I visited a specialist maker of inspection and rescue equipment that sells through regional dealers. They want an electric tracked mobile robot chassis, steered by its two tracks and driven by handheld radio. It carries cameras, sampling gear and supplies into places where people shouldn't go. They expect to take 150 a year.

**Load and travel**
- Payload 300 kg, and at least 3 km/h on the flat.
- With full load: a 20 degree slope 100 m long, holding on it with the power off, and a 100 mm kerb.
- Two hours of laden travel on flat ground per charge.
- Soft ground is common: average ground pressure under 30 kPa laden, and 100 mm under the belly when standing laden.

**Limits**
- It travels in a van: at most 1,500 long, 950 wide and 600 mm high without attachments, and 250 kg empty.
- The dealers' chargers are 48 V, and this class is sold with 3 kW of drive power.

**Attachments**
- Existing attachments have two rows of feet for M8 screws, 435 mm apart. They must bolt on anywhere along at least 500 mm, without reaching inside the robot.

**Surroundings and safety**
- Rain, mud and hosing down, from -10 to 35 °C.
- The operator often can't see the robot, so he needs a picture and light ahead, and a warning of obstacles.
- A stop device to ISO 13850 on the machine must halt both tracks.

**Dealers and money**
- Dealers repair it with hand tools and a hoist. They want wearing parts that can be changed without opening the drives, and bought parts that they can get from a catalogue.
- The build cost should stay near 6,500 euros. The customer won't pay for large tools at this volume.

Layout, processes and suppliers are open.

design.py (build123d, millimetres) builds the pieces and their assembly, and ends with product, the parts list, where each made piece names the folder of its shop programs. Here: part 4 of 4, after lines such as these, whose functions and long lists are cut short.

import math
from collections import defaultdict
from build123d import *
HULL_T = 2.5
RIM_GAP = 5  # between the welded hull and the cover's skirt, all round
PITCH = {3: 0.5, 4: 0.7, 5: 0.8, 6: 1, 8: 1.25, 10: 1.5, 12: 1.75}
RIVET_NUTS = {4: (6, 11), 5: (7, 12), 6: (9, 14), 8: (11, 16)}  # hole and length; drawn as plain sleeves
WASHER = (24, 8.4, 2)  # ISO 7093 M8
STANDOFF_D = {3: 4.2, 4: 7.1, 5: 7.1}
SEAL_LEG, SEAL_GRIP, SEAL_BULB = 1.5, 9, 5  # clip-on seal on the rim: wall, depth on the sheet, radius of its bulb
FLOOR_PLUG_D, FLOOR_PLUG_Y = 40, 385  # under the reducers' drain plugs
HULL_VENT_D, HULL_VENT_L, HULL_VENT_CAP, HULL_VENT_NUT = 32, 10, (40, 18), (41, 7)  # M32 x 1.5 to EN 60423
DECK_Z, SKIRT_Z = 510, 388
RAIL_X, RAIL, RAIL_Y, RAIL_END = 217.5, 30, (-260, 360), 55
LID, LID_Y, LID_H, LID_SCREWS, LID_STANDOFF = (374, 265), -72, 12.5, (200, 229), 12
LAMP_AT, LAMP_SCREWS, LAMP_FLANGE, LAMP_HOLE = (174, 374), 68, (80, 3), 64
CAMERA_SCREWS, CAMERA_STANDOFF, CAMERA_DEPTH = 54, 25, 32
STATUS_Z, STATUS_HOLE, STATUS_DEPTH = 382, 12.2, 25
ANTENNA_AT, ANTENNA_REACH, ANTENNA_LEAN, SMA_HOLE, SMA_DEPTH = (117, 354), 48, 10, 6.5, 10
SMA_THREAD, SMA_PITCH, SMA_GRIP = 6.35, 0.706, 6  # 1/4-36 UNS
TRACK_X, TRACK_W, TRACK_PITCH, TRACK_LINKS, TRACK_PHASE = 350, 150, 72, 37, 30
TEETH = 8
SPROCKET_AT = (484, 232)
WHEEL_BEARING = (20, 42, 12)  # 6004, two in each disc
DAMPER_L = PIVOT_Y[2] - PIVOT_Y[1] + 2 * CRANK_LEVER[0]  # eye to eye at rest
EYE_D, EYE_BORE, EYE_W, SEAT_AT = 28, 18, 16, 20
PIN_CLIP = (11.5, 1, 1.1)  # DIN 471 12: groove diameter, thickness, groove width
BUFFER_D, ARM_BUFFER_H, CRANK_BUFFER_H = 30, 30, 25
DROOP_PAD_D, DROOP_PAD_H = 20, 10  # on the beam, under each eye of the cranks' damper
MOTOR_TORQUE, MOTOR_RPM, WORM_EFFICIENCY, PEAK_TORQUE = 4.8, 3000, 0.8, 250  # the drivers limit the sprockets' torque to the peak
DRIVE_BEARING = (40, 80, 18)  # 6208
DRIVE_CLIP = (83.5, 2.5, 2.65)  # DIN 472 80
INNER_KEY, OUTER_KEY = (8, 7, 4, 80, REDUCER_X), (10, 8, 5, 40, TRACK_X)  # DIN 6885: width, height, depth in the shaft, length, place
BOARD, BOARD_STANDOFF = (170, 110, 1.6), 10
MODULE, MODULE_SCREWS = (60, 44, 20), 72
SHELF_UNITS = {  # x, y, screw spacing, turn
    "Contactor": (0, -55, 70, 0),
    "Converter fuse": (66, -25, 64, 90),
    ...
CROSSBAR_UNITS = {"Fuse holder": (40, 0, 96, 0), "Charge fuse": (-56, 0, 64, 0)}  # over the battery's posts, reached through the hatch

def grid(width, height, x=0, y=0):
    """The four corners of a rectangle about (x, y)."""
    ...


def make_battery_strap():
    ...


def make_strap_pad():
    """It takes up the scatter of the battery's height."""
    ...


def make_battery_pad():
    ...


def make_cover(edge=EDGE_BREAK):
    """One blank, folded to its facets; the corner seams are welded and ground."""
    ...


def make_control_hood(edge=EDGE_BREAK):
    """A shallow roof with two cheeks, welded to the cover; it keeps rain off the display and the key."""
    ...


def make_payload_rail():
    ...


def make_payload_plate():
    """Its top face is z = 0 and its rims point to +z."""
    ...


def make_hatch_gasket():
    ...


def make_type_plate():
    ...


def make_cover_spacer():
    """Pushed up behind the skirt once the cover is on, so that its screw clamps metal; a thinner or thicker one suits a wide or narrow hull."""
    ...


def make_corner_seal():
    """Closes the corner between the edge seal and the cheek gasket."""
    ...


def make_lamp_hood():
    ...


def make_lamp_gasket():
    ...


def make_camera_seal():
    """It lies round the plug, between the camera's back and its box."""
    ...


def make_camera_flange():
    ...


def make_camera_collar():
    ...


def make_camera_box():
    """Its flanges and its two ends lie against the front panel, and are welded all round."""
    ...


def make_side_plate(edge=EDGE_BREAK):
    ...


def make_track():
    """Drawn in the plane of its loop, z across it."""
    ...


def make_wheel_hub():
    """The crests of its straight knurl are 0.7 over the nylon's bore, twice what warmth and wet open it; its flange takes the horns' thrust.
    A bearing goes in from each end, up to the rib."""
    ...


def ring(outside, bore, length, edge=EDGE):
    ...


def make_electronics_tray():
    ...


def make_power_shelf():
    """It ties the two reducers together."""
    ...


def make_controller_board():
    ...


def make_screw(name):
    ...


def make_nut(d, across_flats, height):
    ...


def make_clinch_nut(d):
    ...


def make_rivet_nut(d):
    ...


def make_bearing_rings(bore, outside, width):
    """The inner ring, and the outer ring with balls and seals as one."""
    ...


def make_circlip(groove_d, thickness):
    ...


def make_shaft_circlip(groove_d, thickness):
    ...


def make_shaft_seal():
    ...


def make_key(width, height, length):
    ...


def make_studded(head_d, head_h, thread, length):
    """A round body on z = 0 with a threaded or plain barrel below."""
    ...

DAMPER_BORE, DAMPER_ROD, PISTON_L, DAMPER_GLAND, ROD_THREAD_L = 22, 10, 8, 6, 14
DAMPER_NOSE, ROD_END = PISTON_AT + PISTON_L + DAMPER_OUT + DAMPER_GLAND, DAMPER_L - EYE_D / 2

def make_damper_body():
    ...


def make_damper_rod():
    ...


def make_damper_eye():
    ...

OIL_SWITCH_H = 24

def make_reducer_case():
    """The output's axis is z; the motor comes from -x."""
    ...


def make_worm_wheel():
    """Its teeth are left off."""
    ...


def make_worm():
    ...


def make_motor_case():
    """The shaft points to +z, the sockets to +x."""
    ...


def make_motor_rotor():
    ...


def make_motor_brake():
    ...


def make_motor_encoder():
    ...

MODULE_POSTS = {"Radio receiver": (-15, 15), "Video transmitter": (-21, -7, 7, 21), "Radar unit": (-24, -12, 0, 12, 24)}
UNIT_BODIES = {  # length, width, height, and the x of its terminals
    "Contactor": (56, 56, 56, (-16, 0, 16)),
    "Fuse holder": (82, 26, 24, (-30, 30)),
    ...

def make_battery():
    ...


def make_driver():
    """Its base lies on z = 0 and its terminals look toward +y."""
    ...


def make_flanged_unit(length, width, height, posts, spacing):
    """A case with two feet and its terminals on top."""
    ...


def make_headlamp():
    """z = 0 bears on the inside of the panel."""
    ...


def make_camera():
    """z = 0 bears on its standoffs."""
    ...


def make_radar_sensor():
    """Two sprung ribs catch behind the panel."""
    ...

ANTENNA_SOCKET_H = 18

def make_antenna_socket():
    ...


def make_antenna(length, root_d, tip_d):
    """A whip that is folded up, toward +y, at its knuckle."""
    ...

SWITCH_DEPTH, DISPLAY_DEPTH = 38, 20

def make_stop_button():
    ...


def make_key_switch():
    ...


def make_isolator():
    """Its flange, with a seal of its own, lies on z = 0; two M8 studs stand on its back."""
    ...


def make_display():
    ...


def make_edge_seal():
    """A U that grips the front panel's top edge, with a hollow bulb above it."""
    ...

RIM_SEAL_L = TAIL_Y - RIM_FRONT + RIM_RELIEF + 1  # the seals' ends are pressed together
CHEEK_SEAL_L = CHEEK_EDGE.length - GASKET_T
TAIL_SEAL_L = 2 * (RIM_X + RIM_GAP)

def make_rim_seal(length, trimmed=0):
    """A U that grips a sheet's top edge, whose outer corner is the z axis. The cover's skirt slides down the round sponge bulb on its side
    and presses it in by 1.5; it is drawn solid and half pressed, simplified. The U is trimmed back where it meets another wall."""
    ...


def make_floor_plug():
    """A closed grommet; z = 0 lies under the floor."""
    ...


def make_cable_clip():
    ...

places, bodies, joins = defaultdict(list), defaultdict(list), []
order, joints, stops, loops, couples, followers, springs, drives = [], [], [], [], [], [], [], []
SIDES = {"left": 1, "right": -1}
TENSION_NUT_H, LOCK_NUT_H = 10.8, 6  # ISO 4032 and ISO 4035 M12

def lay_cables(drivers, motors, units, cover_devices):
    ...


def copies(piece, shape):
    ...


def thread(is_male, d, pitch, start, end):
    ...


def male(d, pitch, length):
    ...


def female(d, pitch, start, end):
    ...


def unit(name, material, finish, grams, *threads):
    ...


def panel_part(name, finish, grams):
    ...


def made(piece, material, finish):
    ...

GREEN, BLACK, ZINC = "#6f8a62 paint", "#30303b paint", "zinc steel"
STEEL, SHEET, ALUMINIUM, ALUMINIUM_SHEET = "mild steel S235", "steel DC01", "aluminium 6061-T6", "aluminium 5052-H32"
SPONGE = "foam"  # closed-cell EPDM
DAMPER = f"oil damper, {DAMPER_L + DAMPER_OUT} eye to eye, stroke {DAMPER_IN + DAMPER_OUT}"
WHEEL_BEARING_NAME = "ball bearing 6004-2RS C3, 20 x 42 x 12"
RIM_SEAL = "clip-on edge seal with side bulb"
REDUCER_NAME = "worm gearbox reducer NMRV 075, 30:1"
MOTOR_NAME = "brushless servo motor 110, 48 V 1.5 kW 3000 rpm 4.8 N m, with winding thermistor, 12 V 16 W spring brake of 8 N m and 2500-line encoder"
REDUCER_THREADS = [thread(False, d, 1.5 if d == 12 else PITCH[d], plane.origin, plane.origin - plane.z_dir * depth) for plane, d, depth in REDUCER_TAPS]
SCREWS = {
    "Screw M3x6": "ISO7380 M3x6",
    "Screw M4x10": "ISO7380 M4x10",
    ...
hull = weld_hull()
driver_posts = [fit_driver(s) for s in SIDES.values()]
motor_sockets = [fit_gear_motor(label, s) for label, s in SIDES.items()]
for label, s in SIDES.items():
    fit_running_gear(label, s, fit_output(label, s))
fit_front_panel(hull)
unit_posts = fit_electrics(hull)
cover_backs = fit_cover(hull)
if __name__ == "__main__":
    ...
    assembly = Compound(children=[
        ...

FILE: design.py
        *copies("Wheel hub", make_wheel_hub()),  # Wheel hub
        *copies("Side plate", make_side_plate()),  # Side plate
        *copies("Lamp gasket", make_lamp_gasket()),  # Lamp gasket
        *copies("Camera seal", make_camera_seal()),  # Camera seal
        *copies("Lamp hood", make_lamp_hood()),  # Lamp hood
        *copies("Camera box", make_camera_box()),  # Camera box
        *copies("Camera flange", make_camera_flange()),  # Camera flange
        *copies("Camera collar", make_camera_collar()),  # Camera collar
        *copies("Electronics tray", make_electronics_tray()),  # Electronics tray
        *copies("Controller board", make_controller_board()),  # Controller board
        *copies("Power shelf", make_power_shelf()),  # Power shelf
        *copies("Battery pad", make_battery_pad()),  # Battery pad
        *copies("Battery strap", make_battery_strap()),  # Battery strap
        *copies("Strap pad", make_strap_pad()),  # Strap pad
        *copies("Cover spacer", make_cover_spacer()),  # Cover spacer
        *copies("Corner seal", make_corner_seal()),  # Corner seal
        *copies("Cover", make_cover()),  # Cover
        *copies("Control hood", make_control_hood()),  # Control hood
        *copies("Type plate", make_type_plate()),  # Type plate
        *copies("Hatch gasket", make_hatch_gasket()),  # Hatch gasket
        *copies("Payload rail", make_payload_rail()),  # Payload rail
        *copies("Payload plate", make_payload_plate()),  # Payload plate
        *copies("Screw M3x6", make_screw(SCREWS["Screw M3x6"])),  # Screw M3x6
        *copies("Screw M4x10", make_screw(SCREWS["Screw M4x10"])),  # Screw M4x10
        *copies("Screw M4x12", make_screw(SCREWS["Screw M4x12"])),  # Screw M4x12
        *copies("Screw M5x8", make_screw(SCREWS["Screw M5x8"])),  # Screw M5x8
        *copies("Screw M5x10", make_screw(SCREWS["Screw M5x10"])),  # Screw M5x10
        *copies("Screw M5x12", make_screw(SCREWS["Screw M5x12"])),  # Screw M5x12
        *copies("Screw M6x10", make_screw(SCREWS["Screw M6x10"])),  # Screw M6x10
        *copies("Cover screw", make_screw(SCREWS["Cover screw"])),  # Cover screw
        *copies("Stop screw", make_screw(SCREWS["Stop screw"])),  # Stop screw
        *copies("Screw M8x16", make_screw(SCREWS["Screw M8x16"])),  # Screw M8x16
        *copies("Screw M8x20", make_screw(SCREWS["Screw M8x20"])),  # Screw M8x20
        *copies("Screw M8x25", make_screw(SCREWS["Screw M8x25"])),  # Screw M8x25

        *copies("Screw M8x30", make_screw(SCREWS["Screw M8x30"])),  # Screw M8x30
        *copies("Screw M8x40", make_screw(SCREWS["Screw M8x40"])),  # Screw M8x40
        *copies("Screw M10x35", make_screw(SCREWS["Screw M10x35"])),  # Screw M10x35
        *copies("Screw M10x50", make_screw(SCREWS["Screw M10x50"])),  # Screw M10x50
        *copies("Bolt M12x35", make_screw(SCREWS["Bolt M12x35"])),  # Bolt M12x35
        *copies("Tension screw", make_screw(SCREWS["Tension screw"])),  # Tension screw
        *copies("Nut M4", make_nut(4, 7, 3.2)),  # Nut M4
        *copies("Nut M8", make_nut(8, 13, 6.8)),  # Nut M8
        *copies("Nut M10", make_nut(10, 16, 8.4)),  # Nut M10
        *copies("Tension nut", make_nut(12, 18, TENSION_NUT_H)),  # Tension nut
        *copies("SMA nut", make_nut(SMA_THREAD, 8, 2)),  # SMA nut
        *copies("Nut M12x1", make_nut(12, 18, 6)),  # Nut M12x1
        *copies("Lock nut", make_nut(12, 18, LOCK_NUT_H)),  # Lock nut
        *copies("Ring nut", make_nut(22, 27, 4)),  # Ring nut
        *copies("Clinch nut M4", make_clinch_nut(4)),  # Clinch nut M4
        *copies("Clinch nut M6", make_clinch_nut(6)),  # Clinch nut M6
        *copies("Standoff M3", ring(STANDOFF_D[3], 3, BOARD_STANDOFF, 0)),  # Standoff M3
        *copies("Standoff M4", ring(STANDOFF_D[4], 4, CAMERA_STANDOFF, 0)),  # Standoff M4
        *copies("Standoff M5", ring(STANDOFF_D[5], 5, LID_STANDOFF, 0)),  # Standoff M5
        *copies("Rivet nut M4", make_rivet_nut(4)),  # Rivet nut M4
        *copies("Rivet nut M5", make_rivet_nut(5)),  # Rivet nut M5
        *copies("Rivet nut M6", make_rivet_nut(6)),  # Rivet nut M6
        *copies("Rivet nut M8", make_rivet_nut(8)),  # Rivet nut M8
        *copies("Washer M8", ring(*WASHER, 0)),  # Washer M8
        *copies("Wheel bearing inner", make_bearing_rings(*WHEEL_BEARING)[0]),  # Wheel bearing inner
        *copies("Wheel bearing outer", make_bearing_rings(*WHEEL_BEARING)[1]),  # Wheel bearing outer
        *copies("Drive bearing inner", make_bearing_rings(*DRIVE_BEARING)[0]),  # Drive bearing inner
        *copies("Drive bearing outer", make_bearing_rings(*DRIVE_BEARING)[1]),  # Drive bearing outer
        *copies("Circlip 12", make_shaft_circlip(*PIN_CLIP[:2])),  # Circlip 12
        *copies("Circlip 80", make_circlip(*DRIVE_CLIP[:2])),  # Circlip 80
        *copies("Shaft seal", make_shaft_seal()),  # Shaft seal
        *copies("Key 8x7x80", make_key(INNER_KEY[0], INNER_KEY[1], INNER_KEY[3])),  # Key 8x7x80
        *copies("Key 10x8x40", make_key(OUTER_KEY[0], OUTER_KEY[1], OUTER_KEY[3])),  # Key 10x8x40
        *copies("Track", make_track()),  # Track
        *copies("Buffer", make_studded(BUFFER_D, ARM_BUFFER_H, 8, 12)),  # Buffer
        *copies("Crank buffer", make_studded(BUFFER_D, CRANK_BUFFER_H, 8, 12)),  # Crank buffer
        *copies("Droop pad", make_studded(DROOP_PAD_D, DROOP_PAD_H, 6, 10)),  # Droop pad
        *copies("Damper body", make_damper_body()),  # Damper body
        *copies("Damper rod", make_damper_rod()),  # Damper rod
        *copies("Damper eye", make_damper_eye()),  # Damper eye
        *copies("Reducer case", make_reducer_case()),  # Reducer case
        *copies("Worm", make_worm()),  # Worm
        *copies("Worm wheel", make_worm_wheel()),  # Worm wheel
        *copies("Breather", make_studded(18, 16, 12, 10)),  # Breather
        *copies("Drain plug", make_studded(17, 7, 12, 10)),  # Drain plug
        *copies("Oil level switch", make_studded(19, OIL_SWITCH_H, 12, 10)),  # Oil level switch
        *copies("Motor stator", make_motor_case()),  # Motor stator
        *copies("Motor rotor", make_motor_rotor()),  # Motor rotor
        *copies("Motor brake", make_motor_brake()),  # Motor brake
        *copies("Motor encoder", make_motor_encoder()),  # Motor encoder
        *copies("Motor driver", make_driver()),  # Motor driver
        *copies("Battery", make_battery()),  # Battery
        *copies("Contactor", make_flanged_unit(*UNIT_BODIES["Contactor"], SHELF_UNITS["Contactor"][2])),  # Contactor
        *copies("Fuse holder", make_flanged_unit(*UNIT_BODIES["Fuse holder"], CROSSBAR_UNITS["Fuse holder"][2])),  # Fuse holder
        *copies("Charge fuse", make_flanged_unit(*UNIT_BODIES["Charge fuse"], CROSSBAR_UNITS["Charge fuse"][2])),  # Charge fuse
        *copies("Converter fuse", make_flanged_unit(*UNIT_BODIES["Converter fuse"], SHELF_UNITS["Converter fuse"][2])),  # Converter fuse
        *copies("Busbar", make_flanged_unit(*UNIT_BODIES["Busbar"], SHELF_UNITS["Busbar"][2])),  # Busbar
        *copies("Converter", make_flanged_unit(*UNIT_BODIES["Converter"], SHELF_UNITS["Converter"][2])),  # Converter
        *copies("Loom socket", make_flanged_unit(*UNIT_BODIES["Loom socket"], SHELF_UNITS["Loom socket"][2])),  # Loom socket
        *copies("Radio receiver", make_flanged_unit(*MODULE, MODULE_POSTS["Radio receiver"], MODULE_SCREWS)),  # Radio receiver
        *copies("Video transmitter", make_flanged_unit(*MODULE, MODULE_POSTS["Video transmitter"], MODULE_SCREWS)),  # Video transmitter
        *copies("Radar unit", make_flanged_unit(*MODULE, MODULE_POSTS["Radar unit"], MODULE_SCREWS)),  # Radar unit
        *copies("Isolator", make_isolator()),  # Isolator
        *copies("Charge socket", make_studded(30, 14, 22, SWITCH_DEPTH)),  # Charge socket
        *copies("Payload socket", make_studded(30, 14, 22, SWITCH_DEPTH)),  # Payload socket
        *copies("Turn lamp", make_studded(46, 16, 22, SWITCH_DEPTH)),  # Turn lamp
        *copies("Battery gauge", make_studded(40, 5, 22, SWITCH_DEPTH)),  # Battery gauge
        *copies("Key switch", make_key_switch()),  # Key switch
        *copies("Stop button", make_stop_button()),  # Stop button
        *copies("Display", make_display()),  # Display
        *copies("Headlamp", make_headlamp()),  # Headlamp
        *copies("Camera", make_camera()),  # Camera
        *copies("Status lamp", make_studded(16, 4, 12, STATUS_DEPTH)),  # Status lamp
        *copies("Radar sensor", make_radar_sensor()),  # Radar sensor
        *copies("Antenna socket", make_antenna_socket()),  # Antenna socket
        *copies("Control antenna", make_antenna(92, 8, 7)),  # Control antenna
        *copies("Video antenna", make_antenna(180, 12, 6)),  # Video antenna
        *copies("Edge seal", make_edge_seal()),  # Edge seal
        *copies("Rim gasket", make_rim_seal(RIM_SEAL_L, HULL_T + SEAL_LEG)),  # Rim gasket
        *copies("Cheek gasket", make_rim_seal(CHEEK_SEAL_L)),  # Cheek gasket
        *copies("Tail gasket", make_rim_seal(TAIL_SEAL_L, RIM_GAP + HULL_T)),  # Tail gasket
        *copies("Floor plug", make_floor_plug()),  # Floor plug
        *copies("Hull vent", make_studded(*HULL_VENT_CAP, HULL_VENT_D, HULL_VENT_L)),  # Hull vent
        *copies("Vent nut", make_nut(HULL_VENT_D, *HULL_VENT_NUT)),  # Vent nut
        *copies("Cable clip", make_cable_clip()),  # Cable clip
    ])

    SPROCKET_TURN = 360 / (TEETH * TRACK_PITCH)  # degrees for each millimetre of travel
    ARMS = ("front arm", "front crank", "rear crank", "rear arm")

    def drive(distance, seconds, lifted=None):
        move = {"roll": distance} | {f"{label} sprocket": round(distance * SPROCKET_TURN, 1) for label in SIDES}
        move |= {f"{label} {arm}": 17 * (arm == lifted) for label in SIDES for arm in ARMS}
        return {"move": move, "seconds": seconds, "steady": True}

    product = {
        "name": "Tracked robot chassis",
        "yearly": 150,
        "pieces": {
            **made("Hull pan", STEEL, BLACK),
            **made("Hull side left", STEEL, BLACK),
            **made("Hull side right", STEEL, BLACK),
            **made("Drive doubler", STEEL, BLACK),
            **made("Tray ledge", STEEL, BLACK),
            **made("Battery tray", STEEL, BLACK),
            **made("Cross tube", STEEL, BLACK),
            **made("Tow bar", STEEL, BLACK),
            **made("Beam flange", STEEL, BLACK),
            **made("Deck post", STEEL, BLACK),
            **made("Deck bearer", STEEL, BLACK),
            **made("Deck crossbar", STEEL, BLACK),
            **made("Heat plate", ALUMINIUM, "aluminium"),
            **made("Reducer spacer", ALUMINIUM, "aluminium"),
            **made("Output shaft", "alloy steel 42CrMo4", "blackened steel"),
            **made("Bearing housing", ALUMINIUM, "black aluminium"),
            **made("Bearing sleeve", ALUMINIUM, "aluminium"),
            **made("Sprocket hub", "steel C45", ZINC),
            **made("Sprocket", "alloy steel 42CrMo4", BLACK),
            **made("End washer", "steel C45", ZINC),
            **made("Beam", STEEL, BLACK),
            **made("Pivot sleeve", STEEL, BLACK),
            **made("Bolt sleeve", STEEL, BLACK),
            **made("Damper clevis", STEEL, BLACK),
            **made("Tension sleeve", STEEL, BLACK),
            **made("Tension lug", STEEL, BLACK),
            **made("Roller post", STEEL, BLACK),
            **made("Upper bracket", STEEL, BLACK),
            **made("Lower bracket", STEEL, BLACK),
            **made("Idler slider", STEEL, "blackened steel"),
            **made("Spring seat", STEEL, ZINC),
            **made("Tension spring", "spring steel", BLACK),
            **made("Pivot pin", "steel C45", "blackened steel"),
            **made("Spring", "spring steel", BLACK),
            **made("Damper pin", "steel C45", ZINC),
            **made("Eye bush", "acetal (POM)", "black plastic"),
            **made("Crank axle", "steel C45", ZINC),
            **made("Plain axle", "steel C45", ZINC),
            **made("Arm plate", "structural steel S355", BLACK),
            **made("Crank plate", "structural steel S355", BLACK),
            **made("Pivot bush", "phosphor bronze", "bronze"),
            **made("Short spacer", STEEL, ZINC),
            **made("Long spacer", STEEL, ZINC),
            **made("Bearing spacer", STEEL, ZINC),
            **made("Axle washer", "structural steel S355", ZINC),
            **made("Wheel", "PA6", "#35353c plastic"),
            **made("Return roller", "PA6", "#35353c plastic"),
            **made("Wheel hub", ALUMINIUM, "black aluminium"),
            **made("Side plate", SHEET, GREEN),
            **made("Lamp gasket", "rubber EPDM", "black rubber"),
            **made("Camera seal", SPONGE, "black rubber"),
            **made("Lamp hood", "PA12", "#26262d plastic"),
            **made("Camera box", SHEET, BLACK),
            **made("Camera flange", SHEET, GREEN),
            **made("Camera collar", SHEET, GREEN),
            **made("Electronics tray", ALUMINIUM_SHEET, "aluminium"),
            **made("Controller board", "FR4", "green plastic"),
            **made("Power shelf", ALUMINIUM_SHEET, "aluminium"),
            **made("Battery pad", "rubber EPDM", "black rubber"),
            **made("Battery strap", STEEL, BLACK),
            **made("Strap pad", SPONGE, "black rubber"),
            **made("Cover spacer", SHEET, ZINC),
            **made("Corner seal", SPONGE, "black rubber"),
            **made("Cover", SHEET, GREEN),
            **made("Control hood", SHEET, GREEN),
            **made("Type plate", ALUMINIUM_SHEET, "#eef0ee paint"),
            **made("Payload rail", "aluminium 6063-T6", "aluminium"),
            **made("Payload plate", ALUMINIUM_SHEET, "aluminium"),
            **{name: {"bought": size} for name, size in SCREWS.items()},
            **{name: {"bought": SCREWS[name], "finish": "blackened steel"} for name in ("Cover screw", "Screw M5x10")},
            **{name: {"bought": SCREWS[name], "finish": ZINC} for name in ("Screw M4x10", "Screw M4x12", "Screw M5x8", "Screw M8x30")},
            "Nut M4": {"bought": "ISO4032 M4"},
            "Nut M8": {"bought": "ISO4032 M8"},
            "Nut M10": {"bought": "ISO4032 M10"},
            "Tension nut": {"bought": "ISO4032 M12"},
            "SMA nut": unit("SMA panel nut 1/4-36", "brass C360", "chrome", 0.4, female(SMA_THREAD, SMA_PITCH, 0, 2)),
            "Nut M12x1": {"bought": "ISO4035 M12x1"},
            "Lock nut": {"bought": "ISO4035 M12"},
            "Ring nut": unit("panel nut M22 x 1", "PA6", "black plastic", 2, female(22, 1, 0, 4)),
            "Clinch nut M4": {"bought": "CLINCH M4"},
            "Clinch nut M6": {"bought": "CLINCH M6"},
            "Standoff M3": {"bought": f"STANDOFF M3x{BOARD_STANDOFF}"},
            "Standoff M4": {"bought": f"STANDOFF M4x{CAMERA_STANDOFF}"},
            "Standoff M5": {"bought": f"STANDOFF M5x{LID_STANDOFF}"},
            **{f"Rivet nut M{d}": unit(f"flush blind rivet nut M{d}", STEEL, ZINC, round(0.08 * d * d, 1), female(d, PITCH[d], length, 0)) for d, (_, length) in RIVET_NUTS.items()},
            "Washer M8": unit("wide washer ISO 7093 M8", STEEL, ZINC, 6),
            "Wheel bearing inner": unit(WHEEL_BEARING_NAME, "bearing steel 100Cr6", "steel", 22),
            "Wheel bearing outer": unit(WHEEL_BEARING_NAME, "bearing steel 100Cr6", "blackened steel", 47),
            "Drive bearing inner": unit("ball bearing 6208-2RS, 40 x 80 x 18", "bearing steel 100Cr6", "steel", 120),
            "Drive bearing outer": unit("ball bearing 6208-2RS, 40 x 80 x 18", "bearing steel 100Cr6", "steel", 250),
            "Circlip 12": unit("circlip DIN 471 12 x 1", "spring steel", "blackened steel", 0.5) | {"flexible": True},
            "Circlip 80": unit("circlip DIN 472 80 x 2.5", "spring steel", "blackened steel", 22) | {"flexible": True},
            "Shaft seal": unit("double-lip shaft seal DIN 3760 AS 40 x 80 x 10", "rubber NBR", "black rubber", 45),
            "Key 8x7x80": unit("parallel key DIN 6885 A 8 x 7 x 80", "steel C45", "steel", 34),
            "Key 10x8x40": unit("parallel key DIN 6885 A 10 x 8 x 40", "steel C45", "steel", 24),
            "Track": unit("endless rubber track belt 150 x 72 x 37 with steel cords and core bars", "rubber NR", "#34333a rubber", 13500),
            "Buffer": unit(f"rubber buffer {BUFFER_D} x {ARM_BUFFER_H} with M8 stud", "rubber NR", "black rubber", 38, male(8, 1.25, 12)),
            "Crank buffer": unit(f"rubber buffer {BUFFER_D} x {CRANK_BUFFER_H} with M8 stud", "rubber NR", "black rubber", 34, male(8, 1.25, 12)),
            "Droop pad": unit(f"rubber buffer {DROOP_PAD_D} x {DROOP_PAD_H} with M6 stud", "rubber NR", "black rubber", 10, male(6, 1, 10)),
            "Damper body": unit(DAMPER, ALUMINIUM, "aluminium", 140),
            "Damper rod": unit(DAMPER, "steel C45", "chrome", 75, thread(True, DAMPER_ROD, 1.5, (0, 0, ROD_END - ROD_THREAD_L), (0, 0, ROD_END))),
            "Damper eye": unit("screw-on damper eye M10 with spring seat and bush", ALUMINIUM, "aluminium", 45, female(DAMPER_ROD, 1.5, SEAT_AT + 8, DAMPER_L - ROD_END)),
            "Reducer case": unit(REDUCER_NAME, "aluminium A380", "#3c64a0 paint", 5200, *REDUCER_THREADS),
            "Worm": unit(REDUCER_NAME, "case-hardening steel 16MnCr5", "steel", 1000),
            "Worm wheel": unit(REDUCER_NAME, "phosphor bronze", "bronze", 2800),
            "Breather": unit("oil filler plug with breather M12 x 1.5", "brass C360", "brass", 20, male(12, 1.5, 10)),
            "Drain plug": unit("magnetic oil drain plug M12 x 1.5", STEEL, ZINC, 18, male(12, 1.5, 10)),
            "Oil level switch": unit("optical oil level switch 12 V with oil thermistor, M12 x 1.5", "stainless steel 304", "steel", 35, male(12, 1.5, 10)),
            "Motor stator": unit(MOTOR_NAME, ALUMINIUM, "black paint", 3900),
            "Motor rotor": unit(MOTOR_NAME, "steel C45", "steel", 2000),
            "Motor brake": unit(MOTOR_NAME, STEEL, ZINC, 1200),
            "Motor encoder": unit(MOTOR_NAME, "ABS", "red plastic", 200),
            "Motor driver": unit("brushless servo driver 48 V, 40 A rated, 100 A peak, CAN, with enable and thermistor inputs", ALUMINIUM, "black aluminium", 850),
            "Battery": unit("LiFePO4 battery 48 V 40 Ah, 200 A peak, with protection board and thermistor", STEEL, "#2a5aa8 paint", 20000),
            "Contactor": unit("contactor 48 V 200 A, 12 V coil, with precharge resistor", "PBT-GF30", "black plastic", 430),
            "Fuse holder": unit("ANL fuse 100 A 80 V in its holder", "PBT-GF30", "dark grey plastic", 120),
            "Charge fuse": unit("blade fuse 20 A 58 V in its holder", "PBT-GF30", "dark grey plastic", 35),
            "Converter fuse": unit("blade fuse 10 A 58 V in its holder", "PBT-GF30", "dark grey plastic", 35),
            "Busbar": unit("covered negative busbar 250 A", "PBT-GF30", "black plastic", 140),
            "Converter": unit("fused DC converter 48 V to 12 V 15 A, with overvoltage, overcurrent and undervoltage protection", "aluminium A380", "aluminium", 320),
            "Loom socket": unit("keyed 8-way plug and socket", "PA6", "grey plastic", 40),
            "Payload socket": panel_part("capped IP67 keyed 4-way socket, 12 V 2.5 A and CAN", "blue plastic", 35),
            "Radio receiver": unit("2.4 GHz remote control receiver 5 V, SBUS", "ABS", "black plastic", 40),
            "Video transmitter": unit("5.8 GHz video transmitter 12 V 3 W", "ABS", "dark grey plastic", 70),
            "Radar unit": unit("four-channel ultrasonic radar unit 12 V 1 W", "ABS", "black plastic", 60),
            "Isolator": unit("sealed battery isolator switch 48 V 200 A", "PBT-GF30", "red plastic", 220),
            "Charge socket": panel_part("capped charge socket 58 V 20 A", "black plastic", 50),
            "Turn lamp": panel_part("LED turn lamp 12 V 2 W", "#d01818 plastic", 45),
            "Battery gauge": panel_part("battery gauge 12 V 0.3 W with serial input", "#15301c plastic", 35),
            "Key switch": panel_part("key switch 12 V 10 A", "chrome", 45),
            "Stop button": panel_part("latching emergency stop button, 40 mm mushroom, two normally closed contacts of 10 A", "red plastic", 65),
            "Display": unit("snap-in panel display 48 x 29, 12 V 0.3 W", "ABS", "black plastic", 20),
            "Headlamp": unit("LED headlamp 12 V 10 W", ALUMINIUM, "#1c1c22 plastic", 220, *[thread(False, 4, 0.7, (x, y, 0), (x, y, -6)) for x, y in grid(LAMP_SCREWS, LAMP_SCREWS)]),
            "Camera": unit("sealed wide-angle camera 12 V 2 W", ALUMINIUM, "#2c2c33 plastic", 180),
            "Status lamp": unit("white LED indicator lamp 12 V 0.3 W", "brass C360", "white plastic", 12, male(12, 1, STATUS_DEPTH)),
            "Radar sensor": unit("push-in ultrasonic parking sensor 12 V", "ABS", "#1c1c24 plastic", 12),
            "Antenna socket": unit("SMA bulkhead antenna socket", "brass C360", "chrome", 9, male(SMA_THREAD, SMA_PITCH, SMA_DEPTH), thread(True, SMA_THREAD, SMA_PITCH, (0, 0, ANTENNA_SOCKET_H - SMA_GRIP), (0, 0, ANTENNA_SOCKET_H))),
            "Control antenna": unit("2.4 GHz stub antenna", "ABS", "black plastic", 10, female(SMA_THREAD, SMA_PITCH, -SMA_GRIP, 0)),
            "Video antenna": unit("5.8 GHz whip antenna", "ABS", "black plastic", 22, female(SMA_THREAD, SMA_PITCH, -SMA_GRIP, 0)),
            "Hatch gasket": unit("self-adhesive EPDM sponge strip 12 x 15, its ends glued together", SPONGE, "black rubber", 30),
            "Edge seal": unit("clip-on edge seal with bulb", "rubber EPDM", "black rubber", 60),
            "Rim gasket": unit(RIM_SEAL, "rubber EPDM", "black rubber", 90),
            "Cheek gasket": unit(RIM_SEAL, "rubber EPDM", "black rubber", 7),
            "Tail gasket": unit(RIM_SEAL, "rubber EPDM", "black rubber", 55),
            "Floor plug": unit(f"blanking grommet for a {FLOOR_PLUG_D} mm hole", "rubber NBR", "black rubber", 10),
            "Hull vent": unit("IP68 membrane vent M32 x 1.5, with a seal of its own, 16 l/min at 1.2 kPa", "PC", "black plastic", 20, male(HULL_VENT_D, 1.5, HULL_VENT_L)),
            "Vent nut": unit("panel nut M32 x 1.5", "PA6", "black plastic", 5, female(HULL_VENT_D, 1.5, 0, HULL_VENT_NUT[1])),
            "Cable clip": unit("self-adhesive cable clip", "PA6", "black plastic", 4),
        },
        "bodies": dict(bodies),
        "joins": joins,
        "joints": joints,
        "stops": stops,
        "loops": loops,
        "couples": couples,
        "followers": followers,
        "springs": springs,
        "drives": drives,
        "rolls": {"along": [0, -1, 0], "wheels": []},  # it runs on its tracks, and no wheel touches the floor
        "tools": [{"on": "Payload rail-1", "at": [0, sum(RAIL_Y) / 2, DECK_Z + RAIL], "payload_kg": 300}],
        "carries": [{"on": ["Payload rail-1", "Payload rail-2"], "newtons": 2950}],
        # 48 V, 71 A at full power: battery, 100 A fuse just above its post, isolator, contactor, both drivers, back by the busbar, all 16 mm2.
        #   A 16 mm2 lead bonds the hull to the busbar, so that a chafed cable blows its fuse. Each driver feeds its motor (3 x 10 mm2,
        #   100 A peak) and reads its encoder and winding thermistor. The charge socket goes by a 20 A fuse to the battery's own charge port.
        # 12 V, 15 A: the converter, fed behind the isolator by a 10 A fuse, supplies the controller board. The board feeds headlamps, status
        #   lamp, video transmitter with camera, radar unit with four sensors, oil switches, payload socket (by a fuse of its own) and,
        #   by the cover's loom, turn lamps, gauge and display. It commands the drivers over CAN, and sends the pack's voltage, which they
        #   measure, to gauge and display. Each thin lead is drawn as one cable with all its cores
        # Stop rail, 12 V, 3.5 A: from the board through key switch and stop button to the contactor's coil and both brakes,
        #   each with its own low-side output. Either switch drops the contactor and lets the brakes close. The button's second contact
        #   holds both drivers' enable inputs to ground; the board reads both channels, and won't start if they disagree.
        # Heat: the hull is sealed, and its skin sheds the 300 W that are lost in laden travel on the flat with a rise of 20 K. Full power, on a
        #   steep climb, warms the reducers by 3 K a minute: the board turns the current down from 80 C in the oil, the drivers from 110 C in the windings.
        # 5 V and 3.3 V, 0.3 A: regulators on the board, for the radio receiver and the processor.
        "cables": lay_cables(driver_posts, motor_sockets, unit_posts, cover_backs),
        "order": order,
        "show": [
            {"light": True, "seconds": 0.5},
            drive(250, 0.8),
            *[drive(420 + 170 * k, 0.55, arm) for k, arm in enumerate(ARMS)],
            drive(1100, 0.55),
            drive(0, 2),
        ],
        "spec": {
            "size": [850, 1300, 540],
            "grams": 215000,
            "volts": 48,
            "watts": 3000,
            "loads": [
                {"joint": "left sprocket", "newton_metres": PEAK_TORQUE},
                {"on": "Bearing housing-1", "newtons": 3700, "way": [0, -1, 0], "at": [TRACK_X, *SPROCKET_AT]},  # both runs of the track
                {"on": "Tension lug-1", "newtons": 5900, "way": [0, 1, 0]},
                {"on": "Tow bar-1", "newtons": 5050, "way": [0, 1, 0]},  # dragged up the slope, laden, with both brakes closed
            ],
        },
    }
